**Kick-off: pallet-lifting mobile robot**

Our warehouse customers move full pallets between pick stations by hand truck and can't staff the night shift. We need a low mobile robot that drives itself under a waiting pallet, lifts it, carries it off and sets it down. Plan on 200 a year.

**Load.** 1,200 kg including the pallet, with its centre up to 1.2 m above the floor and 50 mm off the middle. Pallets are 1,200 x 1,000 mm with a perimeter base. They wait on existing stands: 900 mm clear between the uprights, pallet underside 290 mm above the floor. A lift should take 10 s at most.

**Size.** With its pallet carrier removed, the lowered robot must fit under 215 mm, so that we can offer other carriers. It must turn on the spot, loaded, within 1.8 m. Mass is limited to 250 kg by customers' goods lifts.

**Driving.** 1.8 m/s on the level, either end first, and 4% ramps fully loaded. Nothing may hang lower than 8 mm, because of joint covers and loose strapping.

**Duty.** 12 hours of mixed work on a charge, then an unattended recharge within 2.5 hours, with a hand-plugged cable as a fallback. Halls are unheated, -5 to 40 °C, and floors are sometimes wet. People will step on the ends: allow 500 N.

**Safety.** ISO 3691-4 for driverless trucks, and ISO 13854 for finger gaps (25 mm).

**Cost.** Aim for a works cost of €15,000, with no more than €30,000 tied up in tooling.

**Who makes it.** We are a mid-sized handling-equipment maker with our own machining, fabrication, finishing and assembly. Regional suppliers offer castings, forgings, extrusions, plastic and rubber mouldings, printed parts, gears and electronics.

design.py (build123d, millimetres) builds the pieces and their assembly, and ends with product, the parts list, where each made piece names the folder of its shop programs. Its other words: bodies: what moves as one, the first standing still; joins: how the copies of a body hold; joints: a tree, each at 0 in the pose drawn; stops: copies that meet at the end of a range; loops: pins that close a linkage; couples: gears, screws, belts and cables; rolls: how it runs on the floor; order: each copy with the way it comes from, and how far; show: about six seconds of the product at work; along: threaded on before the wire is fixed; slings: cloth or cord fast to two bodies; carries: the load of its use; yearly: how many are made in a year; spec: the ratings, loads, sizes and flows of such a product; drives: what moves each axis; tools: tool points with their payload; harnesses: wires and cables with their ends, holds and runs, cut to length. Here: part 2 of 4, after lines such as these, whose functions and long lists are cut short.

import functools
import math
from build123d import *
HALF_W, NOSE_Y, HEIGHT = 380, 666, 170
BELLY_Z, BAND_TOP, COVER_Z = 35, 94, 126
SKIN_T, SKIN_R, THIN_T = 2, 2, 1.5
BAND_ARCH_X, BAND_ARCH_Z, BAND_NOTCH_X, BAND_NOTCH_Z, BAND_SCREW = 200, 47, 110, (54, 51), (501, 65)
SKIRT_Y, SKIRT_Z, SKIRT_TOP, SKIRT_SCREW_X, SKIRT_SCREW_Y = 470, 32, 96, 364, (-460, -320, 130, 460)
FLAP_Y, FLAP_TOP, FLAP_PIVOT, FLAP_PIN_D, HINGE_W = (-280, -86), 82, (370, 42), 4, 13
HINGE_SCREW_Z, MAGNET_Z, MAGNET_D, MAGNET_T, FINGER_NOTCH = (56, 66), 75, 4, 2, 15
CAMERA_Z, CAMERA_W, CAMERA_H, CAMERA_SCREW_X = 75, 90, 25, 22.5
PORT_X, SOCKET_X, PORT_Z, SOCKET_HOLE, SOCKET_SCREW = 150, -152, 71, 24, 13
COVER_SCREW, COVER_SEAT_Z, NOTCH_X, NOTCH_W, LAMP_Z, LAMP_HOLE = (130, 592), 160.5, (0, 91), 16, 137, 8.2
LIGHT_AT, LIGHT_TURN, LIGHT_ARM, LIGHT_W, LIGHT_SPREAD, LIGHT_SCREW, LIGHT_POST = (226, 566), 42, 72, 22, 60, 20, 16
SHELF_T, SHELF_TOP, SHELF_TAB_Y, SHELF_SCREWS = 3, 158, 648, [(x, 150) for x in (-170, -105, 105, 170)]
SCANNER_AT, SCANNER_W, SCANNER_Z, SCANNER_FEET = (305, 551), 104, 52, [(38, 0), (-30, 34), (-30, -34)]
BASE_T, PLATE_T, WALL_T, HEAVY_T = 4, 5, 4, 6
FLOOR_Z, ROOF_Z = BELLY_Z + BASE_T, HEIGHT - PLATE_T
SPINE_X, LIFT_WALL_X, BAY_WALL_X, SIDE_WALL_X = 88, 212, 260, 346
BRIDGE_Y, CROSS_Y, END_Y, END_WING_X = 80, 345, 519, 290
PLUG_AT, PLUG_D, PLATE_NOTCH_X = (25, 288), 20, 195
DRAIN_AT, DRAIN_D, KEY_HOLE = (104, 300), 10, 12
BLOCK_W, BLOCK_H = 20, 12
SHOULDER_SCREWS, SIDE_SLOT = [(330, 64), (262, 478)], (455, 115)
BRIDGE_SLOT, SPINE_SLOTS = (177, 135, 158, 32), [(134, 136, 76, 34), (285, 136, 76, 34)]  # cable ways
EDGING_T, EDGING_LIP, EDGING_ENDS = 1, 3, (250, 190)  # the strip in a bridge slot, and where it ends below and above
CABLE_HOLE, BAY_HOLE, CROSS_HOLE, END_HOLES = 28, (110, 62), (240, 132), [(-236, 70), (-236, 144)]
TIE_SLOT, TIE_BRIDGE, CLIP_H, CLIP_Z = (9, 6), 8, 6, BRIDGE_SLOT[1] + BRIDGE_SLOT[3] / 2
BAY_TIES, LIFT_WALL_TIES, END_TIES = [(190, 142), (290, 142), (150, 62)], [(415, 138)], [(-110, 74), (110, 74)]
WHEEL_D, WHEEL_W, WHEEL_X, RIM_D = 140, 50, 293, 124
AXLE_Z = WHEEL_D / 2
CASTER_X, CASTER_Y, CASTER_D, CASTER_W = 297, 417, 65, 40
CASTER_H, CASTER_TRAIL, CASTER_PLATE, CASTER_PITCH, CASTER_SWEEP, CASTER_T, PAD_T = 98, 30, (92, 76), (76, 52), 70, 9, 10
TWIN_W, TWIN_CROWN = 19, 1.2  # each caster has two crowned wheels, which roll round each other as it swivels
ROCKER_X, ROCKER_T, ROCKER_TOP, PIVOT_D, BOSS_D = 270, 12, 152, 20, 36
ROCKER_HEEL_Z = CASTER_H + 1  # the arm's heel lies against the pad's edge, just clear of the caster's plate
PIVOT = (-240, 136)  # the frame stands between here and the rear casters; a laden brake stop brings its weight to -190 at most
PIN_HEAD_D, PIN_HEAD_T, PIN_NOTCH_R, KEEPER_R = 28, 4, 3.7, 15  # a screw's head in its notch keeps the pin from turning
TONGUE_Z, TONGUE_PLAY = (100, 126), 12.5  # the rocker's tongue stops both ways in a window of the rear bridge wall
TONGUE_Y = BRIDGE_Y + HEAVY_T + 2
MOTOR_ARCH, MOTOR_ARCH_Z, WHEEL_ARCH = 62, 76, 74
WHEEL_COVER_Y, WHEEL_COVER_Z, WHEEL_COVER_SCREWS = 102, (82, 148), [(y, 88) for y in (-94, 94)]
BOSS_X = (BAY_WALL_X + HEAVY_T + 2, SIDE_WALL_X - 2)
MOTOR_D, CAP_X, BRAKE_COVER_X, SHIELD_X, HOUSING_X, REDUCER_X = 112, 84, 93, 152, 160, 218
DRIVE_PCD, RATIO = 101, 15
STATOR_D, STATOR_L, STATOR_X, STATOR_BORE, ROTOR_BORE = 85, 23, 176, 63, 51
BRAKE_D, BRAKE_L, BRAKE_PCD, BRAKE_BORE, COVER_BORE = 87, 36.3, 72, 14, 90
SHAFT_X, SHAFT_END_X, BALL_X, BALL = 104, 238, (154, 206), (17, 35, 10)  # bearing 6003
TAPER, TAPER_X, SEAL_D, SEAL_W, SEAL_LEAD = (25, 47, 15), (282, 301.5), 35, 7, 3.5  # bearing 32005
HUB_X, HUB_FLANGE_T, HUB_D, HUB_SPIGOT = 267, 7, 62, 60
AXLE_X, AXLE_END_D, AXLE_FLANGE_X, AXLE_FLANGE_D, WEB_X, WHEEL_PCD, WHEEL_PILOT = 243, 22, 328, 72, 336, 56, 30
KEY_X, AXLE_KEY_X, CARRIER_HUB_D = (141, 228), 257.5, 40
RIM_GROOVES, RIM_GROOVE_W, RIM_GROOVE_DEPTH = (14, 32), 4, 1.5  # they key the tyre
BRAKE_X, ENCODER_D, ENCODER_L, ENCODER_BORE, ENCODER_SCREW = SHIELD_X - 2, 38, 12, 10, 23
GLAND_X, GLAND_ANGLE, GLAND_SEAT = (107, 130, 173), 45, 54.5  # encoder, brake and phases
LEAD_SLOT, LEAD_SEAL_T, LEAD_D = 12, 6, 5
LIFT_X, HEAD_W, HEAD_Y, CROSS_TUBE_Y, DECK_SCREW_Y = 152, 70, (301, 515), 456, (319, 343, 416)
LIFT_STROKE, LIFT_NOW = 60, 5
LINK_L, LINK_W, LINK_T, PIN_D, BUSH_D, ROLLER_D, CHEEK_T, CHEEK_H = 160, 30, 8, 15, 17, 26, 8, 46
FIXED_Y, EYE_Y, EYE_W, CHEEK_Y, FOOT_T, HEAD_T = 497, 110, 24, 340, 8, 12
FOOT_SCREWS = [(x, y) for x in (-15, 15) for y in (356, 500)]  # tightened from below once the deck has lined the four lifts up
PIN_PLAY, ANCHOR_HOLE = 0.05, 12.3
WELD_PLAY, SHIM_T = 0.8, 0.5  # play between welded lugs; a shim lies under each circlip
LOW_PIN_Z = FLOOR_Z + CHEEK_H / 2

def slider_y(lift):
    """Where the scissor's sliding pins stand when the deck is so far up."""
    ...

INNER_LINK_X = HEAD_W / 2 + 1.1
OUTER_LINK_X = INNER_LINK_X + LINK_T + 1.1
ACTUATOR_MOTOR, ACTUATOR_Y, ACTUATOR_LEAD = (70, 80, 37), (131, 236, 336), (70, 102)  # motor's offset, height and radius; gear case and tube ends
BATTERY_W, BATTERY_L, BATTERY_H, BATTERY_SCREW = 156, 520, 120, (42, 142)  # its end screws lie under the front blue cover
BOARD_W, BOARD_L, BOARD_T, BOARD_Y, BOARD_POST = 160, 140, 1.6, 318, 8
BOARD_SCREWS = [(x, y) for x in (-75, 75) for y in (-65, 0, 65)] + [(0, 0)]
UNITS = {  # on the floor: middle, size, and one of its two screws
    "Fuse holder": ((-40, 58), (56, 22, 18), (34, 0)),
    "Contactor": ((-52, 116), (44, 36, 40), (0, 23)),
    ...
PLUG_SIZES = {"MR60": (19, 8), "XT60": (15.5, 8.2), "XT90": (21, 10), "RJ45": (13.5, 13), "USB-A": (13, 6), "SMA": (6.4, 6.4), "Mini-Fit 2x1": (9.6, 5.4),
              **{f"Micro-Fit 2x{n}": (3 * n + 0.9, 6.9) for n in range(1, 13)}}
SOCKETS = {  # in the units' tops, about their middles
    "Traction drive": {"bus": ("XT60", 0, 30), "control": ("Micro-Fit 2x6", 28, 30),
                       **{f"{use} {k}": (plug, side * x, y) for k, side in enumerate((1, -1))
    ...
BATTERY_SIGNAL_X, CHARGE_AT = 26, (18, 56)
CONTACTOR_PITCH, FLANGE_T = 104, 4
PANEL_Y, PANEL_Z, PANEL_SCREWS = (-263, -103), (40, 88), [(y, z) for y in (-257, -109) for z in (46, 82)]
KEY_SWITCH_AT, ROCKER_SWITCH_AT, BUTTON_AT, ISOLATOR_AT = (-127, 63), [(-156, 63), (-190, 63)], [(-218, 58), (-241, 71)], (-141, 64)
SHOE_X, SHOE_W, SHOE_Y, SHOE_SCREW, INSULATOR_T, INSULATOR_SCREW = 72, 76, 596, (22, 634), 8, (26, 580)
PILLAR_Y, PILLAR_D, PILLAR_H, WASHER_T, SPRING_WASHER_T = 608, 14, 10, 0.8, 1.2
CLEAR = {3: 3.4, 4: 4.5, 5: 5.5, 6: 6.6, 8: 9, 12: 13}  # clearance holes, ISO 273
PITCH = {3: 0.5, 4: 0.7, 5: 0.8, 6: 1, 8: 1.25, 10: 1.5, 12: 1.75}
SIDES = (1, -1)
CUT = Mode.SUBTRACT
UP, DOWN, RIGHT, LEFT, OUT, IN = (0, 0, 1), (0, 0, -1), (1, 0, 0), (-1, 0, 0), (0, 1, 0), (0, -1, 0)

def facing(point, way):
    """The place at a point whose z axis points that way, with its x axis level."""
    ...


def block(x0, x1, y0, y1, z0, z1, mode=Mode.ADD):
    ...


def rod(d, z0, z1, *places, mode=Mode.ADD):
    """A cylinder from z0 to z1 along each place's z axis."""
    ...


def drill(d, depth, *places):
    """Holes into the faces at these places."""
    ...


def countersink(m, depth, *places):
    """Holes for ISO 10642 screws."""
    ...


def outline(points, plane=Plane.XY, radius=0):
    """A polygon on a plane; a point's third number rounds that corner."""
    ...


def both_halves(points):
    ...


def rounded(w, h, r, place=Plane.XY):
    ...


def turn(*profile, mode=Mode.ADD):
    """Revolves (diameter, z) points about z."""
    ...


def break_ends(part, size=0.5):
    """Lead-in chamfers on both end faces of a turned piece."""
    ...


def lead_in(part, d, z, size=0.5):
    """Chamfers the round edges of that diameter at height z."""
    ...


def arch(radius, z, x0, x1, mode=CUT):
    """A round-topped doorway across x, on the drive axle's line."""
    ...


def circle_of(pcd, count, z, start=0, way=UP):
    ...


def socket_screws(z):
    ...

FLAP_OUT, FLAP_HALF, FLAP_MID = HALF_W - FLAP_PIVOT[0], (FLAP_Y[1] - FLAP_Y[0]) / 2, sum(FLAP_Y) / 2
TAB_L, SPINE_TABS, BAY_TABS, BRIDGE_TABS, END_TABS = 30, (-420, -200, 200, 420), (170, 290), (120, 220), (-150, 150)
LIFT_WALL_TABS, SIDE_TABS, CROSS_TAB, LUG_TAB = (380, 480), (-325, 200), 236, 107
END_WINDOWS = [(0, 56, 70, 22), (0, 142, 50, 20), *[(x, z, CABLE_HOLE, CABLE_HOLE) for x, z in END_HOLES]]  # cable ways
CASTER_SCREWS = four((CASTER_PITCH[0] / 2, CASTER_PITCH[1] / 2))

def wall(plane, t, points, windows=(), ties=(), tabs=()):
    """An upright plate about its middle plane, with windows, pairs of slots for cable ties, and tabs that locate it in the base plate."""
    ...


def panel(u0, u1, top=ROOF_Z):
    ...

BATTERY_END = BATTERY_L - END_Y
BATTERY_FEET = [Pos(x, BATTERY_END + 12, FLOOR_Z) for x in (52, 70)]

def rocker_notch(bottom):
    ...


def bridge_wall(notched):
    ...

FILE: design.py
def make_front_bridge_wall():
    return bridge_wall(notched=True)


def make_middle_bridge():
    with BuildPart() as plate:
        wall(Plane.XZ, HEAVY_T, panel(-SPINE_X, SPINE_X), [(0, CLIP_Z - 45, 140, 90)])
    return plate.part


def cross_wall(notched):
    with BuildPart() as plate:
        wall(Plane.XZ, WALL_T, [(LIFT_WALL_X, FLOOR_Z), (SIDE_WALL_X, FLOOR_Z), (SIDE_WALL_X, 154), (303, 161), (300, ROOF_Z), (LIFT_WALL_X, ROOF_Z)],
             [(*CROSS_HOLE, CABLE_HOLE, CABLE_HOLE)], tabs=[CROSS_TAB])
        if notched:
            rocker_notch(ROCKER_HEEL_Z - 9)
    return plate.part


def make_rear_cross_wall():
    return cross_wall(notched=False)


def make_front_cross_wall():
    return cross_wall(notched=True)


def make_bay_wall():
    with BuildPart() as plate:
        wall(Plane.YZ, HEAVY_T, panel(BRIDGE_Y + HEAVY_T, CROSS_Y), [(*BAY_HOLE, CABLE_HOLE, CABLE_HOLE), (-PIVOT[0], PIVOT[1], PIVOT_D, PIVOT_D)], BAY_TIES,
             BAY_TABS)
    return plate.part


def make_lift_wall():
    with BuildPart() as plate:
        wall(Plane.YZ, WALL_T, panel(CROSS_Y + WALL_T, END_Y), ties=LIFT_WALL_TIES, tabs=LIFT_WALL_TABS)
    return plate.part


def make_end_wall():
    reach = LIFT_WALL_X + WALL_T  # it stops short on the scanner's side
    with BuildPart() as plate:
        wall(Plane.XZ, WALL_T, [(-END_WING_X, FLOOR_Z), (reach, FLOOR_Z), (reach, ROOF_Z), (-256, ROOF_Z), (-256, 136, 3), (-END_WING_X, 136, 3)], END_WINDOWS,
             END_TIES, END_TABS)
        drill(4, WALL_T, *[facing((x, WALL_T / 2, z), OUT) for x, z in SHELF_SCREWS])
        drill(CLEAR[5], WALL_T, *[facing((side * BATTERY_SCREW[0], WALL_T / 2, BATTERY_SCREW[1]), OUT) for side in SIDES])
        drill(4.5, WALL_T, *[facing((x, WALL_T / 2, 108), OUT) for x in (-238, -274)])
    return plate.part


def side_wall(side):
    """It ends early toward the scanner, which sees past it to within 13 degrees of the flank. The wheel comes off through its arch."""
    low, short = ROOF_Z - SKIN_T - 0.5, CROSS_Y + WALL_T
    points = [(-short, FLOOR_Z), (short, FLOOR_Z), (short, 154), (160, low), (-160, low), (-SKIRT_Y, 148), (-SKIRT_Y, 80), (-short, 80, 8)]
    with BuildPart() as plate:
        wall(Plane.YZ, WALL_T, [(side * p[0], *p[1:]) for p in points], [(FLAP_MID, sum(PANEL_Z) / 2, 136, 38), (*PIVOT, PIVOT_D, PIVOT_D)], tabs=SIDE_TABS)
        arch(WHEEL_ARCH, AXLE_Z, -WALL_T, WALL_T)
        drill(KEY_HOLE, WALL_T, *[facing((WALL_T / 2, s * EYE_Y, LOW_PIN_Z), RIGHT) for s in SIDES])  # a straight key reaches the anchor bolts
        drill(4, WALL_T, *[facing((WALL_T / 2, y, z), RIGHT) for y, z in WHEEL_COVER_SCREWS])
        extrude(rounded(12, 6, 3, facing((0, -side * SIDE_SLOT[0], SIDE_SLOT[1]), RIGHT)), WALL_T, both=True, mode=CUT)
        drill(3, WALL_T, *[facing((WALL_T / 2, y, z), RIGHT) for y, z in PANEL_SCREWS])
        drill(4, WALL_T, *[facing((WALL_T / 2, y, z), RIGHT) for y in HINGE_Y for z in HINGE_SCREW_Z])
        drill(4, WALL_T, facing((WALL_T / 2, PIVOT[0] + side * KEEPER_R, PIVOT[1]), RIGHT))
    return plate.part


HINGE_Y = [FLAP_MID + side * (FLAP_HALF - 2 * THIN_T - HINGE_W / 2) for side in SIDES]


def make_right_side_wall():
    return side_wall(1)


def make_left_side_wall():
    return side_wall(-1)


def make_wheel_cover():
    """Shuts the side wall's arch above the skirt."""
    with BuildPart() as cover:
        extrude(outline(both_halves([(WHEEL_COVER_Y, z) for z in WHEEL_COVER_Z]), Plane.YZ, 3), SKIN_T, dir=RIGHT)
        drill(CLEAR[4], SKIN_T, *[facing((SKIN_T, y, z), RIGHT) for y, z in WHEEL_COVER_SCREWS])
    return cover.part


def make_caster_shelf():
    """Drawn about the caster's axis."""
    x0, x1, y0 = LIFT_WALL_X + WALL_T - CASTER_X, SIDE_WALL_X - CASTER_X, CROSS_Y + WALL_T - CASTER_Y
    with BuildPart() as shelf:
        extrude(outline([(x0, y0), (x1, y0), (x1, 42, 5), (x0, 42)]), PAD_T / 2, both=True)
        drill(8, PAD_T, *[Pos(x, y, PAD_T / 2) for x, y in CASTER_SCREWS])
    return shelf.part


def make_anchor_lug():
    with BuildPart() as lug:
        wall(Plane.YZ, CHEEK_T, [(BRIDGE_Y + HEAVY_T, FLOOR_Z), (EYE_Y + 17, FLOOR_Z), (EYE_Y + 17, LOW_PIN_Z + 17, 12), (BRIDGE_Y + HEAVY_T, LOW_PIN_Z + 17)],
             [(EYE_Y, LOW_PIN_Z, ANCHOR_HOLE, ANCHOR_HOLE)], tabs=[LUG_TAB])
    return lug.part


def make_band_lug():
    y, z = BAND_SCREW
    with BuildPart() as lug:
        wall(Plane.YZ, HEAVY_T, [(y - 24, FLOOR_Z), (y + 24, FLOOR_Z), (y + 12, z + 12, 5), (y - 12, z + 12, 5)], [(y, z, 5, 5)])
    return lug.part


def make_screw_block():
    """Drilled and tapped after welding, through a jig with the top plate's pattern."""
    with BuildPart() as nut:
        Box(BLOCK_W, BLOCK_W, BLOCK_H)
        Hole(6 / 2)
    return nut.part


def make_nose_shelf():
    """The roof of the scanner slot: carries the light boards, the spot lamp, the blue cover and a foot that treads on it."""
    back, top, t = END_Y + WALL_T, COVER_Z + SHELF_T, SHELF_T
    with BuildPart() as shelf:
        extrude(outline(both_halves([(18, 634), (18, 650, 2), (120, 650), (255, 630, 8), (255, back + 8, 3)]), Plane.XY.offset(COVER_Z)), t, dir=UP)
        for side in SIDES:
            flange = [(back, SHELF_TOP), (back, COVER_Z, 2 * t), (back + 10, COVER_Z), (back + 10, top), (back + t, top, t), (back + t, SHELF_TOP)]
            extrude(outline(flange, Plane.YZ.offset(side * 130)), 70, both=True)
        y = SHELF_TAB_Y
        extrude(outline([(y, 147), (y, COVER_Z, 2 * t), (630, COVER_Z), (630, top), (y - t, top, t), (y - t, 147)], Plane.YZ), 14, both=True)
        drill(LAMP_HOLE, t, facing((0, y, LAMP_Z), OUT))
        drill(CLEAR[4], t, *[facing((x, back + t, z), OUT) for x, z in SHELF_SCREWS])
        drill(CLINCH_STANDOFF[4], t, *[Pos(side * COVER_SCREW[0], COVER_SCREW[1], top) for side in SIDES])
        drill(CLINCH_STANDOFF[3], t, *[light * screw * Pos(0, 0, top) for light in LIGHTS for screw in LIGHT_SCREWS])
        with BuildSketch(Plane.XY.offset(COVER_Z)):
            with Locations(*SHELF_TIES), GridLocations(0, TIE_BRIDGE + TIE_SLOT[1], 1, 2):
                SlotOverall(*TIE_SLOT)
        extrude(amount=t, mode=CUT)
    return shelf.part


LIGHTS = [Pos(side * LIGHT_AT[0], LIGHT_AT[1]) * Rot(0, 0, 90 - side * (90 - LIGHT_TURN)) for side in SIDES]
LIGHT_SCREWS = [Rot(0, 0, side * LIGHT_SPREAD) * Pos(LIGHT_SCREW, 0) for side in SIDES]
SHELF_TIES = [(-150, 552), (-20, 585), (130, 552)]


def side_panel():
    """Behind a flap; drawn upright, with y along y and the height along z."""
    extrude(outline([(PANEL_Y[0], PANEL_Z[0]), (PANEL_Y[1], PANEL_Z[0]), (PANEL_Y[1], PANEL_Z[1]), (PANEL_Y[0], PANEL_Z[1])], Plane.YZ, 2), SKIN_T / 2,
            both=True)
    drill(CLEAR[3], SKIN_T, *[facing((SKIN_T / 2, y, z), RIGHT) for y, z in PANEL_SCREWS])


def make_switch_panel():
    with BuildPart() as plate:
        side_panel()
        drill(16.2, SKIN_T, *[facing((SKIN_T / 2, y, z), RIGHT) for y, z in (KEY_SWITCH_AT, *BUTTON_AT)])
        for y, z in ROCKER_SWITCH_AT:
            block(-SKIN_T, SKIN_T, y - 11, y + 11, z - 15, z + 15, CUT)  # standard 22 x 30 rocker cut-out
    return plate.part


def make_isolator_panel():
    with BuildPart() as plate:
        side_panel()
        drill(22.3, SKIN_T, facing((SKIN_T / 2, *ISOLATOR_AT), RIGHT))
    return plate.part


SHOE_SCREWS = [(side * SHOE_SCREW[0], SHOE_SCREW[1]) for side in SIDES]


def make_dock_shoe():
    with BuildPart() as shoe:
        extrude(outline(both_halves([(SHOE_W / 2, SHOE_Y, 3), (SHOE_W / 2, NOSE_Y + 2, 26)])), BASE_T, dir=UP)
        countersink(4, BASE_T, *[facing((x, y, 0), DOWN) for x, y in SHOE_SCREWS])
        countersink(5, BASE_T, facing((0, PILLAR_Y, 0), DOWN))
    return shoe.part


def make_dock_pillar():
    """Stands on the shoe and passes freely through the insulator: shoe, pillar and cable lug are clamped metal to metal."""
    with BuildPart() as pillar:
        rod(PILLAR_D, 0, PILLAR_H)
        break_ends(pillar, 0.3)
        drill(CLEAR[5], PILLAR_H, Pos(0, 0, PILLAR_H))
    return pillar.part


def make_dock_insulator():
    with BuildPart() as plate:
        extrude(outline(both_halves([(SHOE_W / 2, INSULATOR_SCREW[1] - 10), (SHOE_W / 2, SHOE_SCREW[1] + 16)]), radius=5), INSULATOR_T, dir=UP)
        drill(CLEAR[4], INSULATOR_T, *[Pos(x, y, INSULATOR_T) for x, y in SHOE_SCREWS])
        drill(CLEAR[4], INSULATOR_T, *[Pos(side * INSULATOR_SCREW[0], INSULATOR_SCREW[1], INSULATOR_T) for side in SIDES])
        drill(PILLAR_D + 1, INSULATOR_T, Pos(0, PILLAR_Y, INSULATOR_T))
    return plate.part


def make_main_board():
    with BuildPart() as board:
        extrude(rounded(BOARD_W, BOARD_L, 3), BOARD_T)
        drill(3.2, BOARD_T, *[Pos(x, y, BOARD_T) for x, y in BOARD_SCREWS])
    return board.part


def make_light_board():
    """Two equal arms, so that one board lies under a left or a right strip."""
    with BuildPart() as board:
        with BuildSketch() as arms:
            for side in SIDES:
                with Locations(Rot(0, 0, side * LIGHT_SPREAD) * Pos((LIGHT_ARM - LIGHT_W / 2) / 2, 0)):
                    SlotOverall(LIGHT_ARM + LIGHT_W / 2, LIGHT_W)
            fillet(arms.vertices().sort_by_distance((LIGHT_W / 2, 0, 0))[0], 3)
        extrude(amount=BOARD_T)
        drill(3.2, BOARD_T, *[p * Pos(0, 0, BOARD_T) for p in LIGHT_SCREWS])
    return board.part


# ---------------------------------------------------------------- rockers and drives

def make_rocker_arm():
    """It keeps its full depth as far as the caster, which twists it as it swivels. The pad is welded to both sides of its seat and heel."""
    seat, tip, heel = CASTER_H + PAD_T, -CASTER_Y - 25, CASTER_PLATE[1] / 2 - CASTER_Y
    with BuildPart() as arm:
        with BuildSketch(Plane.YZ):
            add(outline([(tip, seat), (heel, seat), (heel, ROCKER_HEEL_Z), (PIVOT[0], 94), (-78, 84, 20), (-36, 36), (50, 84), (62, TONGUE_Z[0], 10),
                         (TONGUE_Y, TONGUE_Z[0]), (TONGUE_Y, TONGUE_Z[1]), (62, TONGUE_Z[1], 20), (-20, ROCKER_TOP, 60), (-CASTER_Y, ROCKER_TOP, 20),
                         (tip, seat + 16, 6)]))
            with Locations(PIVOT):
                Circle(BOSS_D / 2 + 9)
                Circle(BOSS_D / 2 + 0.1, mode=CUT)
            with Locations((0, AXLE_Z)):
                Circle(MOTOR_D / 2 + 3)
                Circle(HUB_SPIGOT / 2 + 0.15, mode=CUT)
                with PolarLocations(DRIVE_PCD / 2, 6, GLAND_ANGLE):
                    Circle(CLEAR[6] / 2, mode=CUT)
        extrude(amount=ROCKER_T / 2, both=True)
    return arm.part


def tapped(m, depth, *places):
    """Blind tapped holes, drilled three pitches deeper."""
    drill(m, depth, *places)
    drill(m - PITCH[m], depth + 3 * PITCH[m], *places)


def make_rocker_boss(stock=0):
    """Its bore keeps some stock until it is welded in."""
    length, seat, lead = BOSS_X[1] - BOSS_X[0], PIVOT_D + 3, (1 + stock) / 2  # H7 for two flanged bushes 20 x 23
    with BuildPart() as boss:
        rod(BOSS_D, 0, length)
        break_ends(boss)
        turn((0, 0), (seat + 1, 0), (seat - stock, lead), (seat - stock, length - lead), (seat + 1, length), (0, length), mode=CUT)
    return boss.part


def make_rocker_pad():
    with BuildPart() as pad:
        extrude(rounded(CASTER_PLATE[0] + 2, CASTER_PLATE[1], 8), PAD_T)
        drill(8, PAD_T, *[Pos(x, y, PAD_T) for x, y in CASTER_SCREWS])
    return pad.part


def make_rocker_pin(notched=True):
    grip, d = SIDE_WALL_X + WALL_T - BAY_WALL_X + SHIM_T + 0.1, PIVOT_D - PIN_PLAY
    with BuildPart() as pin:
        turn((0, PIN_HEAD_T), (PIN_HEAD_D, PIN_HEAD_T), (PIN_HEAD_D, 0), (d, 0), (d, -grip), (19, -grip), (19, -grip - 1.3), (d, -grip - 1.3), (d, -grip - 3.8),
             (0, -grip - 3.8))  # groove DIN 471
        break_ends(pin, 0.8)
        if notched:
            drill(2 * PIN_NOTCH_R, PIN_HEAD_T, Pos(KEEPER_R, 0, PIN_HEAD_T))
    return pin.part


def from_face(x, *profile):
    return [(d, at - x) for d, at in profile]


def gland_port(m, z):
    port = facing((GLAND_SEAT, 0, z), RIGHT)
    rod(m + 8, 0, 3, port, mode=CUT)
    drill(m, 16, port)


def make_motor_housing():
    seat, back = STATOR_X + STATOR_L, BALL_X[1] + BALL[2]
    with BuildPart() as housing:
        turn(*from_face(HOUSING_X, (STATOR_D + 0.05, HOUSING_X), (MOTOR_D, HOUSING_X), (MOTOR_D, REDUCER_X), (59.96, REDUCER_X), (59.96, REDUCER_X + 3),
                        (30, REDUCER_X + 3),
                        (30, back), (BALL[1], back), (BALL[1], BALL_X[1]), (STATOR_D - 2.5, BALL_X[1]), (STATOR_D - 2.5, seat), (STATOR_D + 0.05, seat)))
        break_ends(housing)
        drill(CLEAR[5], REDUCER_X - HOUSING_X, *circle_of(DRIVE_PCD, 4, REDUCER_X - HOUSING_X, 45))
        gland_port(16, GLAND_X[2] - HOUSING_X)
    return housing.part


def make_bearing_shield():
    """Steel: the brake's disc rubs on its back. Its bearing floats on a wave washer."""
    front, floor = BALL_X[0] + BALL[2], BALL_X[0] - WAVE_WASHER_HIGH
    with BuildPart() as shield:
        turn(*from_face(SHIELD_X, (28, BRAKE_X), (COVER_BORE - 0.05, BRAKE_X), (COVER_BORE - 0.05, SHIELD_X), (MOTOR_D, SHIELD_X), (MOTOR_D, HOUSING_X),
                        (STATOR_D, HOUSING_X),
                        (STATOR_D, front), (BALL[1], front), (BALL[1], floor), (28, floor)))
        break_ends(shield)
        drill(CLEAR[5], HOUSING_X - SHIELD_X, *circle_of(DRIVE_PCD, 4, HOUSING_X - SHIELD_X, 45))
        drill(4, front - BRAKE_X, *circle_of(BRAKE_PCD, 3, front - SHIELD_X, 60))
    return shield.part


TIE_SCREW_SINK, LEAD_REACH = 16, SHIELD_X - GLAND_X[1]
CAP_SCREWS = circle_of(DRIVE_PCD, 3, 0, 60, DOWN)  # the gland's port lies midway between two of them


def make_brake_cover():
    length = SHIELD_X - BRAKE_COVER_X
    with BuildPart() as cover:
        rod(MOTOR_D, 0, length)
        Hole(COVER_BORE / 2)
        break_ends(cover)
        with Locations(*circle_of(DRIVE_PCD, 4, 0, 45, DOWN)):
            CounterBoreHole(CLEAR[5] / 2, 4.5, TIE_SCREW_SINK)
        tapped(4, 9, *CAP_SCREWS)
        gland_port(12, GLAND_X[0] - BRAKE_COVER_X)
        slot = Plane(origin=(MOTOR_D / 2, 0, length), x_dir=UP, z_dir=RIGHT)  # open toward the shield, so that the cover slides over the brake's lead
        extrude(rounded(2 * LEAD_REACH + LEAD_SLOT, LEAD_SLOT, LEAD_SLOT, slot), -14, mode=CUT)
    return cover.part


def make_lead_seal():
    """Threaded on the brake's lead, it fills the brake cover's slot."""
    with BuildPart() as seal:
        extrude(rounded(2 * LEAD_REACH + LEAD_SLOT, LEAD_SLOT, LEAD_SLOT, Pos(0, LEAD_REACH) * Rot(0, 0, 90)), LEAD_SEAL_T)
        split(bisect_by=Plane.XZ.offset(-LEAD_REACH))
        drill(LEAD_D, LEAD_SEAL_T, Pos(0, 0, LEAD_SEAL_T))
    return seal.part


def make_motor_cap():
    length = BRAKE_COVER_X - CAP_X
    with BuildPart() as cap:
        rod(MOTOR_D, 0, length)
        rod(COVER_BORE - 0.1, 0, length + 2)
        break_ends(cap)
        countersink(4, length, *CAP_SCREWS)
    return cap.part


def keyseat(d, z, width, length, depth, side=1):
    """DIN 6885 A."""
    extrude(rounded(length, width, width, Plane(origin=(side * (d / 2 - depth), 0, z), x_dir=UP, z_dir=(side, 0, 0))), depth + 1, mode=CUT)


SLIP, RING_FIT, CONE_FIT, CUP_FIT = 0.02, 0.01, 0.02, 0.04  # keyed and set-screwed ends f7; seats: ball bearings k6, cones m6, cups R7
MOTOR_KEY, AXLE_KEY = (5, 16, 3), (6, 25, 3.5)  # width, length, depth in the shaft; the axle has two keys


def make_rotor_shaft():
    steps = [(ENCODER_BORE - SLIP, SHAFT_X), (BRAKE_BORE - SLIP, 116), (BALL[0] + RING_FIT, BALL_X[0]), (21, BALL_X[0] + BALL[2]),
             (ROTOR_BORE - 0.04, STATOR_X - 2), (ROTOR_BORE + 3, STATOR_X + STATOR_L + 2),
             (21, BALL_X[1] - 2), (BALL[0] + RING_FIT, BALL_X[1]), (BRAKE_BORE - SLIP, BALL_X[1] + BALL[2]), (0, SHAFT_END_X)]
    with BuildPart() as shaft:
        for (d, x0), (_, x1) in zip(steps, steps[1:]):
            rod(d, x0 - SHAFT_X, x1 - SHAFT_X)
        break_ends(shaft)
        for d, x in (*steps[1:3], steps[4], (BALL[0] + RING_FIT, BALL_X[1] + BALL[2])):
            lead_in(shaft, d, x - SHAFT_X)
        for x in KEY_X:
            keyseat(BRAKE_BORE, x - SHAFT_X, *MOTOR_KEY)
    return shaft.part


HUB_FLANGE_X = ROCKER_X + ROCKER_T
SEAL_X = TAPER_X[1] + TAPER[2] + SEAL_LEAD
HUB_END_X = SEAL_X + SEAL_W


def make_wheel_hub():
    face, rib, seat = HUB_FLANGE_X + HUB_FLANGE_T, TAPER_X[0] + TAPER[2], TAPER[1] - CUP_FIT
    with BuildPart() as hub:
        turn(*from_face(HUB_X, (seat, HUB_X), (HUB_SPIGOT, HUB_X), (HUB_SPIGOT, HUB_FLANGE_X), (MOTOR_D + 6, HUB_FLANGE_X), (MOTOR_D + 6, face), (HUB_D, face),
                        (HUB_D, HUB_END_X),
                        (seat, HUB_END_X), (seat, TAPER_X[1]), (42, TAPER_X[1]), (42, rib), (seat, rib)))
        break_ends(hub)
        countersink(6, HUB_FLANGE_T, *circle_of(DRIVE_PCD, 6, face - HUB_X))
    return hub.part


AXLE_THREAD_X = (272, 280.5)  # M25 x 1.5


def make_axle():
    steps = [(AXLE_END_D - SLIP, AXLE_X), (TAPER[0], AXLE_THREAD_X[0]), (22.6, AXLE_THREAD_X[1]), (TAPER[0] + CONE_FIT, AXLE_THREAD_X[1] + 3),
             (SEAL_D, SEAL_X), (AXLE_FLANGE_D, AXLE_FLANGE_X), (WHEEL_PILOT - 0.04, WEB_X), (0, WEB_X + 6)]
    with BuildPart() as axle:
        for (d, x0), (_, x1) in zip(steps, steps[1:]):
            rod(d, x0 - AXLE_X, x1 - AXLE_X)
        turn(*from_face(AXLE_X, (0, SEAL_X - SEAL_LEAD), (SEAL_D - 3, SEAL_X - SEAL_LEAD), (SEAL_D, SEAL_X), (0, SEAL_X)))  # the lip's lead-in, DIN 3760
        break_ends(axle)
        for d, x in (steps[1], steps[3]):
            lead_in(axle, d, x - AXLE_X)
        for side in SIDES:
            keyseat(AXLE_END_D, AXLE_KEY_X - AXLE_X, *AXLE_KEY, side)
        drill(6, WEB_X - AXLE_FLANGE_X, *circle_of(WHEEL_PCD, 6, WEB_X - AXLE_X))
    return axle.part


def tyre_keys(mode):
    floor = RIM_D - 2 * RIM_GROOVE_DEPTH
    for z in RIM_GROOVES:
        turn((floor, z), (RIM_D, z), (RIM_D, z + RIM_GROOVE_W), (floor, z + RIM_GROOVE_W), mode=mode)


def make_wheel_rim():
    """Its seat is grooved, knurled and primed for the tyre."""
    web = WEB_X - WHEEL_X
    with BuildPart() as rim:
        turn((RIM_D - 14, 0), (RIM_D, 0), (RIM_D, WHEEL_W), (84, WHEEL_W), (84, WHEEL_W - 1), (WHEEL_PILOT, WHEEL_W - 1), (WHEEL_PILOT, web), (RIM_D - 14, web))
        tyre_keys(CUT)
        countersink(6, 8, *circle_of(WHEEL_PCD, 6, WHEEL_W - 1))
    return rim.part


def make_tyre():
    with BuildPart() as tyre:
        edge = WHEEL_D / 2 - 0.3  # the tread is crowned, which also draws it from the mould
        revolve(outline([(RIM_D / 2, 0), (edge, 0, 2), (WHEEL_D / 2, WHEEL_W / 2), (edge, WHEEL_W, 2), (RIM_D / 2, WHEEL_W)], Plane.XZ), Axis.Z)
        tyre_keys(Mode.ADD)
    return tyre.part


# ---------------------------------------------------------------- scissor lifts

SLOT_Y = (slider_y(0) - 1, slider_y(LIFT_STROKE) - 0.1)  # the rollers meet the slot's end when the deck is up
SLOT_W = ROLLER_D + 0.2


def make_lift_cheek(blank=False):
    """Its blank has stock on the roller track, and no pin hole."""
    with BuildPart() as cheek:
        with BuildSketch(Plane.YZ):
            add(outline([(CHEEK_Y, -CHEEK_H / 2), (HEAD_Y[1], -CHEEK_H / 2), (HEAD_Y[1], CHEEK_H / 2), (CHEEK_Y, CHEEK_H / 2)], radius=2))
            with Locations((sum(SLOT_Y) / 2, 0)):
                SlotCenterToCenter(SLOT_Y[1] - SLOT_Y[0], SLOT_W - (1 if blank else 0), mode=CUT)
            if not blank:
                with Locations((FIXED_Y, 0)):
                    Circle(PIN_D / 2, mode=CUT)
        extrude(amount=CHEEK_T / 2, both=True)
        if not blank:
            chamfer(cheek.edges().sort_by_distance((CHEEK_T / 2, FIXED_Y, 0))[0], 0.4)
    return cheek.part


BAR_HALF = HEAD_W / 2 - CHEEK_T


def make_lift_foot():
    with BuildPart() as bar:
        block(-BAR_HALF, BAR_HALF, CHEEK_Y, HEAD_Y[1], 0, FOOT_T)
        drill(8, FOOT_T, *[Pos(x, y, FOOT_T) for x, y in FOOT_SCREWS])
    return bar.part


def make_lift_head():
    with BuildPart() as bar:
        block(-BAR_HALF, BAR_HALF, *HEAD_Y, -HEAD_T, 0)
        drill(6, HEAD_T, *[Pos(0, y) for y in DECK_SCREW_Y])
        drill(12, HEAD_T, Pos(0, CROSS_TUBE_Y))
    return bar.part


def make_scissor_link():
    with BuildPart() as link:
        with BuildSketch():
            SlotCenterToCenter(LINK_L, LINK_W)
            with BuildLine():  # it is deepest at the middle pin, where it is bent most
                Polyline((LINK_L / 2, LINK_W / 2), (0, LINK_W / 2 + 4), (-LINK_L / 2, LINK_W / 2), (-LINK_L / 2, -LINK_W / 2), (0, -LINK_W / 2 - 4),
                         (LINK_L / 2, -LINK_W / 2), close=True)
            make_face()
            with GridLocations(LINK_L / 2, 0, 3, 1):
                Circle(BUSH_D / 2, mode=CUT)  # H7 for flanged bushes 15 x 17
        extrude(amount=LINK_T)
        lead_in(link, BUSH_D, 0)
    return link.part


def lift_pin(link_x):
    groove, d = link_x + LINK_T + SHIM_T + 0.1, PIN_D - PIN_PLAY
    half = [(d, groove), (14.3, groove), (14.3, groove + 1.1), (d, groove + 1.1), (d, groove + 2.5), (0, groove + 2.5)]  # grooves DIN 471
    with BuildPart() as pin:
        turn(*half, *[(d, -z) for d, z in half[::-1]])
        break_ends(pin, 0.3)
    return pin.part


def make_short_lift_pin():
    return lift_pin(INNER_LINK_X)


def make_long_lift_pin():
    return lift_pin(OUTER_LINK_X)


def sleeve(d, bore, length):
    with BuildPart() as tube:
        rod(d, 0, length)
        Hole(bore / 2)
        break_ends(tube, 0.3)
    return tube.part


ROLLER_X, ROLLER_HUB_D = EYE_W / 2 + 0.2, 20


def make_lift_roller():
    with BuildPart() as roller:
        rod(ROLLER_HUB_D, 0, HEAD_W / 2 - ROLLER_X)
        rod(ROLLER_D, BAR_HALF + 0.3 - ROLLER_X, HEAD_W / 2 - ROLLER_X)
        Hole(PIN_D / 2)
        break_ends(roller, 0.3)
    return roller.part


def make_link_spacer():
    return sleeve(ROLLER_D + 3, PIN_D + 0.2, LINK_T + 1)


def make_roller_spacer():
    return sleeve(ROLLER_HUB_D, PIN_D + 0.2, EYE_W)


# ---------------------------------------------------------------- bought parts

CAP_HEAD = {3: (5.5, 2.5), 4: (7, 3), 5: (8.5, 4), 6: (10, 5), 8: (13, 6), 12: (18, 10)}  # diameter, key
BUTTON_HEAD = {3: (5.7, 2), 4: (7.6, 2.5), 5: (9.5, 3), 6: (10.5, 4), 8: (14, 5)}
CLINCH_STANDOFF = {3: 4.2, 4: 7.1}  # the hole for each thread


def hexagon(flats, z0, z1, mode=Mode.ADD):
    with BuildSketch(Plane.XY.offset(z0)) as section:
        RegularPolygon(flats / 2, 6, major_radius=False)
    extrude(section.sketch, z1 - z0, mode=mode)


@functools.cache
def make_screw(name):
    standard, size = name.split()
    m, length = (float(v) for v in size.lstrip("M").split("x"))
    with BuildPart() as screw:
        if standard == "TAPPING":
            turn((0, -length), (0.7, -length), (m, 2.8 - length), (m, 0), (6.6, 0), (6.6, 1.7), (4.5, 2.9), (0, 2.9))
            for w, h in ((1.8, 0.4), (0.4, 1.8)):
                block(-w, w, -h, h, 1.3, 3, CUT)
            return screw.part
        d, key = (CAP_HEAD if standard == "ISO4762" else BUTTON_HEAD)[m]
        head = {"ISO4762": [(m, 0), (d, 0), (d, 0.9 * m), (d - 0.18 * m, m)],
                "ISO7380": [(m, 0), (d, 0), (d, 0.08 * m), (0.9 * d, 0.22 * m), (0.72 * d, 0.41 * m), (0.46 * d, 0.55 * m)],
                "ISO10642": [(m, -0.62 * m), (2.24 * m, 0)]}[standard]
        top = head[-1][1]
        turn((0, -length), (m - 0.8, -length), (m, 0.4 - length), *head, (0, top))
        hexagon(key, top - 0.44 * m, top, CUT)
    return screw.part


def make_nut(m, flats, height):
    with BuildPart() as nut:
        hexagon(flats, 0, height)
        Hole(m / 2)
    return nut.part

def make_lock_nut(m, flats, body, height):
    with BuildPart() as nut:
        hexagon(flats, 0, body)
        turn((0, body), (0.94 * flats, body), (0.8 * flats, height), (0, height))
        Hole(m / 2)
    return nut.part


def make_clinch_nut():
    with BuildPart() as nut:
        turn((5, -0.9), (6.4, -0.9), (6.4, 0), (8.7, 0), (8.7, 2), (5, 2))
    return nut.part


def make_clinch_standoff(m, length):
    with BuildPart() as standoff:
        rod(CLINCH_STANDOFF[m], 0, length)
        Hole(m / 2)
    return standoff.part


def make_standoff(m, length, stud=0):
    with BuildPart() as standoff:
        hexagon({3: 5.5, 5: 8}[m], 0, length)
        rod(m, -stud, 0) if stud else rod(m, 0, 12, mode=CUT)
        drill(m, min(length - 1, 12), Pos(0, 0, length))
    return standoff.part


WAVE_WASHER_OD = 34.6  # outer diameter
WAVE_WASHER_ID = 29  # inner diameter
WAVE_WASHER_T = 0.4  # sheet thickness
WAVE_WASHER_HIGH = 1.7  # working height, as drawn


def wave_washer_helper(radius):
    turns = [math.radians(10 * i) for i in range(36)]
    wave = (WAVE_WASHER_HIGH - WAVE_WASHER_T) / 2
    return Edge.make_spline([(radius * math.cos(a), radius * math.sin(a), wave + wave * math.cos(3 * a)) for a in turns], periodic=True)


def make_wave_washer_washer():
    with BuildPart() as washer:
        sheet = Face.make_surface_from_curves(wave_washer_helper(WAVE_WASHER_ID / 2), wave_washer_helper(WAVE_WASHER_OD / 2))  # the waved underside
        extrude(sheet, amount=WAVE_WASHER_T, dir=(0, 0, 1))
    return washer.part


def make_rivet_nut(m, hole, head, head_t, length, threaded, neck):
    """Drawn before it is set, with its head standing on z = 0."""
    body, end = hole - 0.1, head_t - length
    with BuildPart() as nut:
        rod(head, 0, head_t)
        rod(body, end, 0)  # its knurl is left plain
        chamfer(nut.faces().sort_by(Axis.Z)[0].edges(), 0.4)
        Hole(m / 2)
        rod(neck, end + threaded, head_t, mode=CUT)  # the neck that folds
    return nut.part


GROOVED_PIN_D = 4  # shank and drilled hole
GROOVED_PIN_L = 16  # length under the head
GROOVED_PIN_OVER = 4.25  # diameter over the ridges beside the grooves, before it is driven
GROOVED_PIN_DK = 7  # head diameter
GROOVED_PIN_K = 2.4  # head height
GROOVED_PIN_C = 1.2  # length of the tapered tip


def make_grooved_pin_pin():
    with BuildPart() as pin:
        with BuildSketch():
            Circle(GROOVED_PIN_D / 2)
            for side in (-17, 17):  # a ridge stands up on both sides of each groove
                with PolarLocations(GROOVED_PIN_OVER / 2 - 0.07 * GROOVED_PIN_D, 3, start_angle=side - 90):
                    Circle(0.07 * GROOVED_PIN_D)
            with PolarLocations(GROOVED_PIN_D / 2, 3, start_angle=-90):
                Rectangle(0.2 * GROOVED_PIN_D, 0.2 * GROOVED_PIN_D, rotation=45, mode=Mode.SUBTRACT)
        extrude(amount=-(GROOVED_PIN_L - GROOVED_PIN_C))
        with Locations((0, 0, -GROOVED_PIN_L + GROOVED_PIN_C / 2)):
            Cone(0.38 * GROOVED_PIN_D, 0.49 * GROOVED_PIN_D, GROOVED_PIN_C)
        with BuildSketch(Plane.XZ):
            with BuildLine():
                TangentArc((0, GROOVED_PIN_K), (GROOVED_PIN_DK / 2, 0), tangent=(1, 0))
                Polyline((GROOVED_PIN_DK / 2, 0), (0, 0), (0, GROOVED_PIN_K))
            make_face()
        revolve(axis=Axis.Z)
    return pin.part


def make_disc(d, length):
    with BuildPart() as disc:
        rod(d, 0, length)
        break_ends(disc, 0.2)
    return disc.part


def make_shoulder_screw():
    with BuildPart() as screw:
        turn((0, -16), (10, -16), (10, 0), (12, 0), (12, 40), (18, 40), (18, 48), (0, 48))
        hexagon(6, 43, 48, CUT)
    return screw.part


def make_circlip(groove, t, band, lug):
    inner = groove / 2
    with BuildPart() as ring:
        with BuildSketch():
            with Locations((0, 0.2 * band)):
                Circle(inner + 0.8 * band)
            Rectangle(10, inner + lug, align=(Align.CENTER, Align.MAX))
            Circle(inner + lug, mode=Mode.INTERSECT)
            Circle(inner, mode=CUT)
            Rectangle(3.3, 2 * groove, align=(Align.CENTER, Align.MAX), mode=CUT)
            with Locations((-3.3, -inner - 1.2), (3.3, -inner - 1.2)):
                Circle(0.85, mode=CUT)
        extrude(amount=t)
    return ring.part


def make_flanged_bush(bore, d, length, flange):
    t = (d - bore) / 2
    with BuildPart() as bush:
        turn((bore, t - length), (d, t - length), (d, 0), (flange, 0), (flange, t), (bore, t))
    return bush.part


def make_ring(bore, d, width):
    with BuildPart() as ring:
        rod(d, 0, width)
        Hole(bore / 2)
    return ring.part


def make_taper_cup():
    with BuildPart() as cup:
        turn((37.6, 0), (TAPER[1] - 1.2, 0), (TAPER[1], 0.6), (TAPER[1], 11.5), (44.2, 11.5))
    return cup.part


def make_taper_cone():
    with BuildPart() as cone:
        turn((TAPER[0], 0), (30.5, 0), (30.5, 2), (37.9, 0.8), (44, 11.4), (35, 12.6), (35, TAPER[2]), (TAPER[0] + 1.2, TAPER[2]), (TAPER[0], TAPER[2] - 0.6))
    return cone.part


def make_shaft_seal():
    with BuildPart() as seal:
        turn((TAPER[1], 0), (TAPER[1], SEAL_W), (SEAL_D + 1, SEAL_W), (SEAL_D, 2), (SEAL_D + 3, 1), (SEAL_D + 4, 5), (TAPER[1] - 3, 5), (TAPER[1] - 3, 0))
    return seal.part


def make_slotted_nut():
    with BuildPart() as nut:
        turn((25, 0), (38, 0), (38, 5), (32, 7), (25, 7))
        with PolarLocations(19, 4):
            Box(4, 5, 14, mode=CUT)
    return nut.part


def make_key(width, length, _):
    with BuildPart() as key:
        extrude(rounded(length, width, width), width)
    return key.part


def make_stator():
    with BuildPart() as stator:
        rod(STATOR_D, 0, STATOR_L)
        Hole(STATOR_BORE / 2)
        with PolarLocations(STATOR_BORE / 2, 18):
            Box(2.4, 1.2, 2 * STATOR_L, mode=CUT)
        turn((66, -5.5), (80, -5.5), (80, STATOR_L + 5.5), (66, STATOR_L + 5.5))  # end windings
    return stator.part


def make_magnet_ring():
    with BuildPart() as rotor:
        rod(STATOR_BORE - 1.2, -2, STATOR_L + 2)
        Hole(ROTOR_BORE / 2)
        with PolarLocations(STATOR_BORE / 2, 20):
            Box(6, 0.5, 3 * STATOR_L, mode=CUT)
    return rotor.part


def keyed_bore(d, width, z0, z1, sides=(1,)):
    rod(d, z0, z1, mode=CUT)
    for side in sides:
        block(0, side * (d / 2 + width / 2 - 0.2), -width / 2, width / 2, z0, z1, CUT)


def make_brake_body():
    with BuildPart() as brake:
        rod(BRAKE_D, -BRAKE_L, -11.2)
        rod(BRAKE_D, -11, -6.2)  # armature plate
        Hole(26 / 2)
        rod(8, -12, 0, *circle_of(BRAKE_PCD, 3, 0, 60))
        drill(4.3, BRAKE_L, *circle_of(BRAKE_PCD, 3, 0, 60))
        drill(3, 8, *circle_of(2 * ENCODER_SCREW, 2, -BRAKE_L, 90, DOWN))
    return brake.part


def make_brake_disc():
    with BuildPart() as disc:
        rod(60, -6.1, -0.1)
        rod(24, -18, -0.1)
        keyed_bore(BRAKE_BORE, MOTOR_KEY[0], -18, 0)
    return disc.part


SET_SCREW = facing((-13.5, 0, 4), LEFT)  # its mouth, in the encoder's disc


def make_encoder_disc():
    with BuildPart() as disc:
        add(make_ring(ENCODER_BORE, 27, 8))
        drill(3, 10, SET_SCREW)
    return disc.part


def make_set_screw():
    with BuildPart() as screw:
        turn((0, -6), (2.3, -6), (3, -5.64), (3, 0), (0, 0))
        hexagon(1.5, -2.3, 0, CUT)
    return screw.part


def make_encoder_body():
    with BuildPart() as encoder:
        rod(ENCODER_D, -ENCODER_L, 0)
        extrude(rounded(2 * ENCODER_SCREW + 8, 10, 5, Rot(0, 0, 90)), -2)
        drill(28, ENCODER_L - 1, Pos())
        drill(4, ENCODER_D / 2, facing((-ENCODER_D / 2, 0, SHAFT_X + 4 - BRAKE_X + BRAKE_L), LEFT))  # the key reaches the set screw here
        drill(3.2, 2, *circle_of(2 * ENCODER_SCREW, 2, 0, 90))
    return encoder.part


def make_reducer_housing():
    """The wheel hub's spigot centres in its recess."""
    length, recess, floor, bore = ROCKER_X - REDUCER_X, HUB_SPIGOT + 0.04, HUB_X - REDUCER_X - 0.5, CARRIER_HUB_D + 0.1
    with BuildPart() as housing:
        turn((60, 0), (MOTOR_D, 0), (MOTOR_D, 18), (MOTOR_D - 16, 23), (88, 23), (88, length - 10), (MOTOR_D, length - 10), (MOTOR_D, length), (recess, length),
             (recess, floor), (bore, floor), (bore, length - 10), (72, length - 10), (72, 8), (26.1, 8), (26.1, 3.5), (60, 3.5))
        drill(5, 14, *circle_of(DRIVE_PCD, 4, 0, 45, DOWN))
        drill(6, 10, *circle_of(DRIVE_PCD, 6, length))
    return housing.part


def make_reducer_sun():
    with BuildPart() as sun:
        rod(26, 1, 23.8)
        rod(29, 1, 3.3)
        rod(29, 8.2, 9.8)
        keyed_bore(BRAKE_BORE, MOTOR_KEY[0], 0, 21)
    return sun.part


def make_reducer_carrier():
    with BuildPart() as carrier:
        rod(70, 24, 41.5)
        rod(CARRIER_HUB_D, 24, ROCKER_X - REDUCER_X - 0.5)
        rod(22, 10, 24, *circle_of(49, 3, 0))  # planets
        keyed_bore(AXLE_END_D, AXLE_KEY[0], 24.5, 60, SIDES)
    return carrier.part


def make_gland(m, cable):
    with BuildPart() as gland:
        rod(m, -6, 0)
        hexagon(m + 3, 0, 10)
        turn((0, 10), (m + 2, 10), (m - 2, 14), (0, 14))
        Hole(cable / 2)
    return gland.part


def make_blanking_plug():
    """Pressed in from below, and flush on top."""
    with BuildPart() as plug:
        turn((0, 0), (PLUG_D - 1, 0), (PLUG_D + 0.3, -1), (PLUG_D + 0.3, -PLATE_T), (PLUG_D + 4, -PLATE_T), (PLUG_D + 4, -PLATE_T - 1.5), (0, -PLATE_T - 1.5))
    return plug.part


def make_caster_plate():
    with BuildPart() as plate:
        extrude(rounded(*CASTER_PLATE, 8, Plane.XY.offset(CASTER_H)), -CASTER_T)
        rod(66, 80, CASTER_H)
        rod(24, 72, 80)  # king pin
        drill(CLEAR[8], CASTER_T, *[Pos(x, y, CASTER_H) for x, y in CASTER_SCREWS])
    return plate.part


def make_caster_fork():
    r, half = CASTER_D / 2, CASTER_W / 2 + 1
    with BuildPart() as fork:
        rod(72, 68, 79.9)
        rod(24.1, 71.9, 80, mode=CUT)
        for side in SIDES:
            extrude(outline([(-24, 70), (CASTER_TRAIL - 9, r - 12, 9), (CASTER_TRAIL + 14, r - 12, 9), (24, 70)], Plane.YZ.offset(side * (half + 2.5))), 2.5,
                    both=True)
        axle = facing((0, CASTER_TRAIL, r), RIGHT)
        rod(12, -half, half, axle)
        rod(17, -0.5, 0.5, axle)
        for side in SIDES:
            rod(17, side * (half - 0.5), side * (half + 9), axle)
    return fork.part


def make_caster_wheel():
    r, half = CASTER_D / 2, TWIN_W / 2
    with BuildPart() as wheel:
        with BuildSketch(Plane.XZ) as section:
            with BuildLine():
                tread = ThreePointArc((r - TWIN_CROWN, -half), (r, 0), (r - TWIN_CROWN, half))
                Polyline(tread @ 1, (0, half), (0, -half), tread @ 0)
            make_face()
            fillet(section.vertices().group_by(Axis.X)[-1], 1.5)
        revolve(axis=Axis.Z)
        for side in SIDES:
            turn((32, side * (half - 2)), (46, side * (half - 2)), (48, side * half), (30, side * half), mode=CUT)
        rod(18, -half - 0.4, half + 0.4)
        Hole(12.1 / 2)
    return wheel.part


ROD_D = 28


def make_actuator(hand):
    (offset_x, height, r), (back, front, end) = ACTUATOR_MOTOR, ACTUATOR_Y
    motor, tube = facing((hand * offset_x, 0, height), OUT), facing((0, 0, LOW_PIN_Z), OUT)
    with BuildPart() as case:
        for y0, y1, step in ((back, 157, 0.5), (157, 172, 0), (172, 177, 0.5), (177, 224, 0), (224, front, 1)):  # the gear case's castings
            points = [(-34 + step, FLOOR_Z + 2 + step, 10), (offset_x + r - step, FLOOR_Z + 2 + step, r - 2), (offset_x + r - step, height + r - step, r - 2),
                      (-34 + step, height + r - 12 - step, 12)]
            extrude(outline([(hand * x, z, corner) for x, z, corner in points], Plane.XZ.offset(-y0)), y1 - y0, dir=OUT)
        rod(2 * r - 8, front, end, motor)
        extrude(rounded(60, 42, 8, tube * Pos(0, 0, front)), end - front)
        rod(ROD_D + 0.1, back + 30, end, tube, mode=CUT)
        extrude(rounded(50, 28, 14, facing((0, EYE_Y + 11, LOW_PIN_Z), RIGHT)), EYE_W / 2 - 0.2, both=True)
        rod(12.1, -EYE_W, EYE_W, facing((0, EYE_Y, LOW_PIN_Z), RIGHT), mode=CUT)
        rod(14, -2, 4, facing((hand * ACTUATOR_LEAD[0], back, ACTUATOR_LEAD[1]), IN))
    return case.part


def make_actuator_rod():
    with BuildPart() as tube:
        rod(ROD_D, 17, 195, facing((0, 0, 0), IN))
        extrude(outline([(-18, -7), (-8, -13), (13, -13, 12), (13, 13, 12), (-8, 13), (-18, 7)], Plane.YZ), EYE_W / 2, both=True)
        rod(PIN_D, -EYE_W, EYE_W, facing((0, 0, 0), RIGHT), mode=CUT)
    return tube.part


SCANNER_LEADS = (-49, 49)  # the system plug sits on the corner that points along the end wall


def make_scanner_body():
    with BuildPart() as body:
        extrude(rounded(SCANNER_W, SCANNER_W, 18), 50)
        chamfer(body.edges().group_by(Axis.Z)[-1], 2)
        with Locations(Pos(*SCANNER_LEADS, 16) * Rot(0, 0, 45)):
            Box(14, 10, 28)
        block(SCANNER_W / 2 - 2.5, SCANNER_W / 2, -7, 7, 45, 50, CUT)  # status lights
        drill(5, 10, *[facing((x, y, 0), DOWN) for x, y in SCANNER_FEET])
    return body.part


def make_scanner_hood():
    with BuildPart() as hood:
        with BuildSketch(Plane.XZ):
            with BuildLine():
                flare = ThreePointArc((32, 50), (39, 62), (42, 77))
                Polyline(flare @ 1, (40, 80), (0, 80), (0, 50), flare @ 0)
            make_face()
        revolve(axis=Axis.Z)
    return hood.part


def make_camera_body():
    with BuildPart() as body:
        extrude(rounded(CAMERA_W, CAMERA_H, 13), CAMERA_H)
        extrude(rounded(CAMERA_W - 5, CAMERA_H - 5, 13, Plane.XY.offset(CAMERA_H)), -2, mode=CUT)
        drill(3, 6, *[facing((side * CAMERA_SCREW_X, 0, 0), DOWN) for side in SIDES])
        extrude(rounded(9, 3.4, 2), 7, mode=CUT)  # USB-C
    return body.part


def make_camera_glass():
    with BuildPart() as glass:
        extrude(rounded(CAMERA_W - 5, CAMERA_H - 5, 13, Plane.XY.offset(CAMERA_H)), -2)
        for x, d in ((-32, 10), (-11, 13), (18, 10), (33, 7)):
            drill(d, 1, Pos(x, 0, CAMERA_H))
    return glass.part


def make_stop_collar():
    with BuildPart() as collar:
        turn((0, -28), (15, -28), (15, -10), (16, -10), (16, 0), (29, 0), (29, 2), (20, 9), (20, 11), (0, 11))
    return collar.part


def make_stop_head():
    with BuildPart() as head:
        turn((0, 11), (18, 11), (22, 14), (29, 17), (29, 26), (0, 26))
        fillet(head.edges().filter_by(GeomType.CIRCLE).sort_by(Axis.Z)[-1], 4)
        rod(1.6, 14, 26, *circle_of(29.6, 24, 0), mode=CUT)  # flutes to twist it by
    return head.part


def make_push_button():
    with BuildPart() as button:
        turn((0, -22), (14, -22), (14, -12), (16, -12), (16, 0), (18, 0), (17, 2), (13, 2), (13, 1), (12, 1), (12, 2.5), (0, 2.5))
    return button.part


def make_key_switch():
    with BuildPart() as switch:
        turn((0, -22), (14, -22), (14, -12), (16, -12), (16, 0), (22, 0), (20, 4), (14, 4), (14, 5), (0, 5))
        block(-1, 1, -4, 4, 1, 5, CUT)
    return switch.part


def snap_body(w, h, depth):
    """A panel unit's body, with a barb on two sides behind the 2 mm panel."""
    block(-w / 2, w / 2, -h / 2, h / 2, -depth, 0)
    extrude(outline(both_halves([(h / 2, -8), (h / 2 + 0.5, -SKIN_T - 0.15)]), Plane.YZ), 4, both=True)


def make_rocker_switch():
    with BuildPart() as switch:
        extrude(rounded(26, 36, 2), 2)
        extrude(outline([(-12, 2), (12, 2), (12, 8), (0, 4.5), (-12, 4)], Plane.YZ), 8.5, both=True)
        snap_body(21.8, 29.8, 20)
    return switch.part


def make_service_port():
    with BuildPart() as port:
        extrude(rounded(41, 20, 2), 1)
        snap_body(37, 16.8, 22)
        block(-16, 16, -6.5, 6.5, -6, 1, CUT)
        block(-6, 6, -4.5, 4.5, -18, 0, CUT)  # RJ45
    return port.part


def make_charging_socket():
    with BuildPart() as inlet:
        extrude(rounded(36, 36, 4), 2)
        rod(29, 0, 3.5)
        rod(SOCKET_HOLE - 0.3, -22, 0)
        turn((12, -12), (20, -12), (20, 4), (12, 4), mode=CUT)
        drill(5, 10, Pos(0, 0, 4))
        drill(3.2, 2, *socket_screws(2))
    return inlet.part


def make_spot_lamp():
    with BuildPart() as lamp:
        turn((0, -12), (8, -12), (8, 0), (14, 0), (14, 16), (0, 16))
        fillet(lamp.edges().filter_by(GeomType.CIRCLE).sort_by(Axis.Z)[-1], 4)
    return lamp.part


ISOLATOR_STUD, ISOLATOR_DEEP = 10, 24


def make_isolator():
    """Comes from behind the panel; its nut is in front."""
    with BuildPart() as switch:
        block(-19, 19, -17, 17, -ISOLATOR_DEEP, -SKIN_T)
        rod(22, -SKIN_T, 8)
        block(-3, 3, -9.5, 9.5, 8, 22)
        rod(6, -ISOLATOR_DEEP - 10, -ISOLATOR_DEEP, *[Pos(0, side * ISOLATOR_STUD) for side in SIDES])
    return switch.part


def make_aerial():
    with BuildPart() as aerial:
        extrude(rounded(24, 40, 4), 8)
    return aerial.part


def make_grommet():
    _, _, w, h = SPINE_SLOTS[0]
    with BuildPart() as grommet:
        extrude(rounded(w, h, 6), WALL_T / 2, both=True)
        for side in SIDES:
            extrude(rounded(w + 4, h + 4, 8, Plane.XY.offset(side * WALL_T / 2)), side * 1.5)
        extrude(rounded(w - 3, h - 3, 4.5), WALL_T, both=True, mode=CUT)
    return grommet.part


def make_round_grommet(t):
    half = [(CABLE_HOLE, t / 2), (CABLE_HOLE + 4, t / 2), (CABLE_HOLE + 2, t / 2 + 1.5), (CABLE_HOLE - 1, t / 2 + 1.5), (CABLE_HOLE - 3, t / 2)]
    with BuildPart() as grommet:
        turn(*half, *[(d, -z) for d, z in half[::-1]])
    return grommet.part


def make_edge_strip():
    """Lines a bridge wall's cable slot: along its foot, round its inner end and back as far as the edge clips."""
    x, z, w, h = BRIDGE_SLOT
    middle = facing((x, 0, z), OUT)
    with BuildPart() as strip:
        extrude(rounded(w, h, 6, middle), HEAVY_T / 2, both=True)
        for side in SIDES:
            extrude(rounded(w + 2 * EDGING_LIP, h + 2 * EDGING_LIP, 6 + EDGING_LIP, middle * Pos(0, 0, side * HEAVY_T / 2)), side * EDGING_T)
        extrude(rounded(w - 2 * EDGING_T, h - 2 * EDGING_T, 6 - EDGING_T, middle), HEAVY_T, both=True, mode=CUT)
        for end_x, beyond in zip(EDGING_ENDS, (FLOOR_Z, ROOF_Z)):
            block(end_x, SIDE_WALL_X, -HEAVY_T, HEAVY_T, z, beyond, CUT)
    return strip.part


def make_edge_clip():
    """Hangs on the upper edge of a window in a 6 mm wall; a cable tie passes through its saddle."""
    with BuildPart() as clip:
        block(-5, 5, -5.5, 5.5, -CLIP_H, 9)
        block(-5, 5, -HEAVY_T / 2, HEAVY_T / 2, 0, 9, CUT)
        block(-5, 5, -3.5, 3.5, 1.5 - CLIP_H, -1.5, CUT)
    return clip.part


BATTERY_STUDS, TERMINAL_H, LUG_T = [(-55, 14), (0, 14)], UNITS["Fuse holder"][1][2], 1  # plus, minus
STUDS = {"Fuse holder": [(-15, 0), (15, 0)], "Contactor": [(-12, 0), (12, 0)], "Traction drive": [(-14, -30), (14, -30)]}


def socket(plug, place):
    """A socket's mouth, with 0.2 of play; its contacts stay undrawn."""
    w, h = PLUG_SIZES[plug]
    with Locations(place):
        Cylinder(w / 2, 6, mode=CUT) if plug == "SMA" else Box(w + 0.2, h + 0.2, 6, mode=CUT)


def make_battery():
    """Drawn from its terminal end, which faces the electronics."""
    with BuildPart() as battery:
        block(-BATTERY_W / 2, BATTERY_W / 2, -BATTERY_L, 0, 0, BATTERY_H)
        fillet(battery.edges().filter_by(Axis.Y), 4)
        block(-70, 42, 0, 26, 0, TERMINAL_H)
        block(42, 77, 0, 22, 0, FLANGE_T)
        rod(6, 0, 12, *[Pos(x, y, TERMINAL_H) for x, y in BATTERY_STUDS])
        drill(CLEAR[4], FLANGE_T, *[Pos(0, -BATTERY_END, FLANGE_T - FLOOR_Z) * p for p in BATTERY_FEET])
        drill(5, 10, *[facing((side * BATTERY_SCREW[0], -BATTERY_L, BATTERY_SCREW[1] - FLOOR_Z), IN) for side in SIDES])
        socket("Micro-Fit 2x2", Pos(BATTERY_SIGNAL_X, 14, TERMINAL_H))
        for side in SIDES:
            socket("XT90", facing((side * CHARGE_AT[0], -BATTERY_L, CHARGE_AT[1] - FLOOR_Z), IN))
        for y in (-80, 80 - BATTERY_L):  # grips
            extrude(rounded(100, 30, 8, Pos(0, y, BATTERY_H)), -14, mode=CUT)
    return battery.part


def make_unit(name):
    """A boxed electrical unit on two screwed feet."""
    _, (w, length, h), (x, y) = UNITS[name]
    with BuildPart() as unit:
        extrude(rounded(w, length, 3), h)
        extrude(rounded(2 * (x + y) + 10, 14, 3, Rot(0, 0, 90 if y else 0)), FLANGE_T)
        drill(CLEAR[4], FLANGE_T, *[Pos(side * x, side * y, FLANGE_T) for side in SIDES])
        if name in STUDS:
            rod(6, h, h + 12, *[Pos(*p) for p in STUDS[name]])
        for plug, x, y in SOCKETS.get(name, {}).values():
            socket(plug, Pos(x, y, h))
        if name == "Computer":
            with Locations((0, 0, h / 2 + 2)), GridLocations(w, 8, 2, 11):  # cooling ribs
                Box(10, 4, h, mode=CUT)
    return unit.part
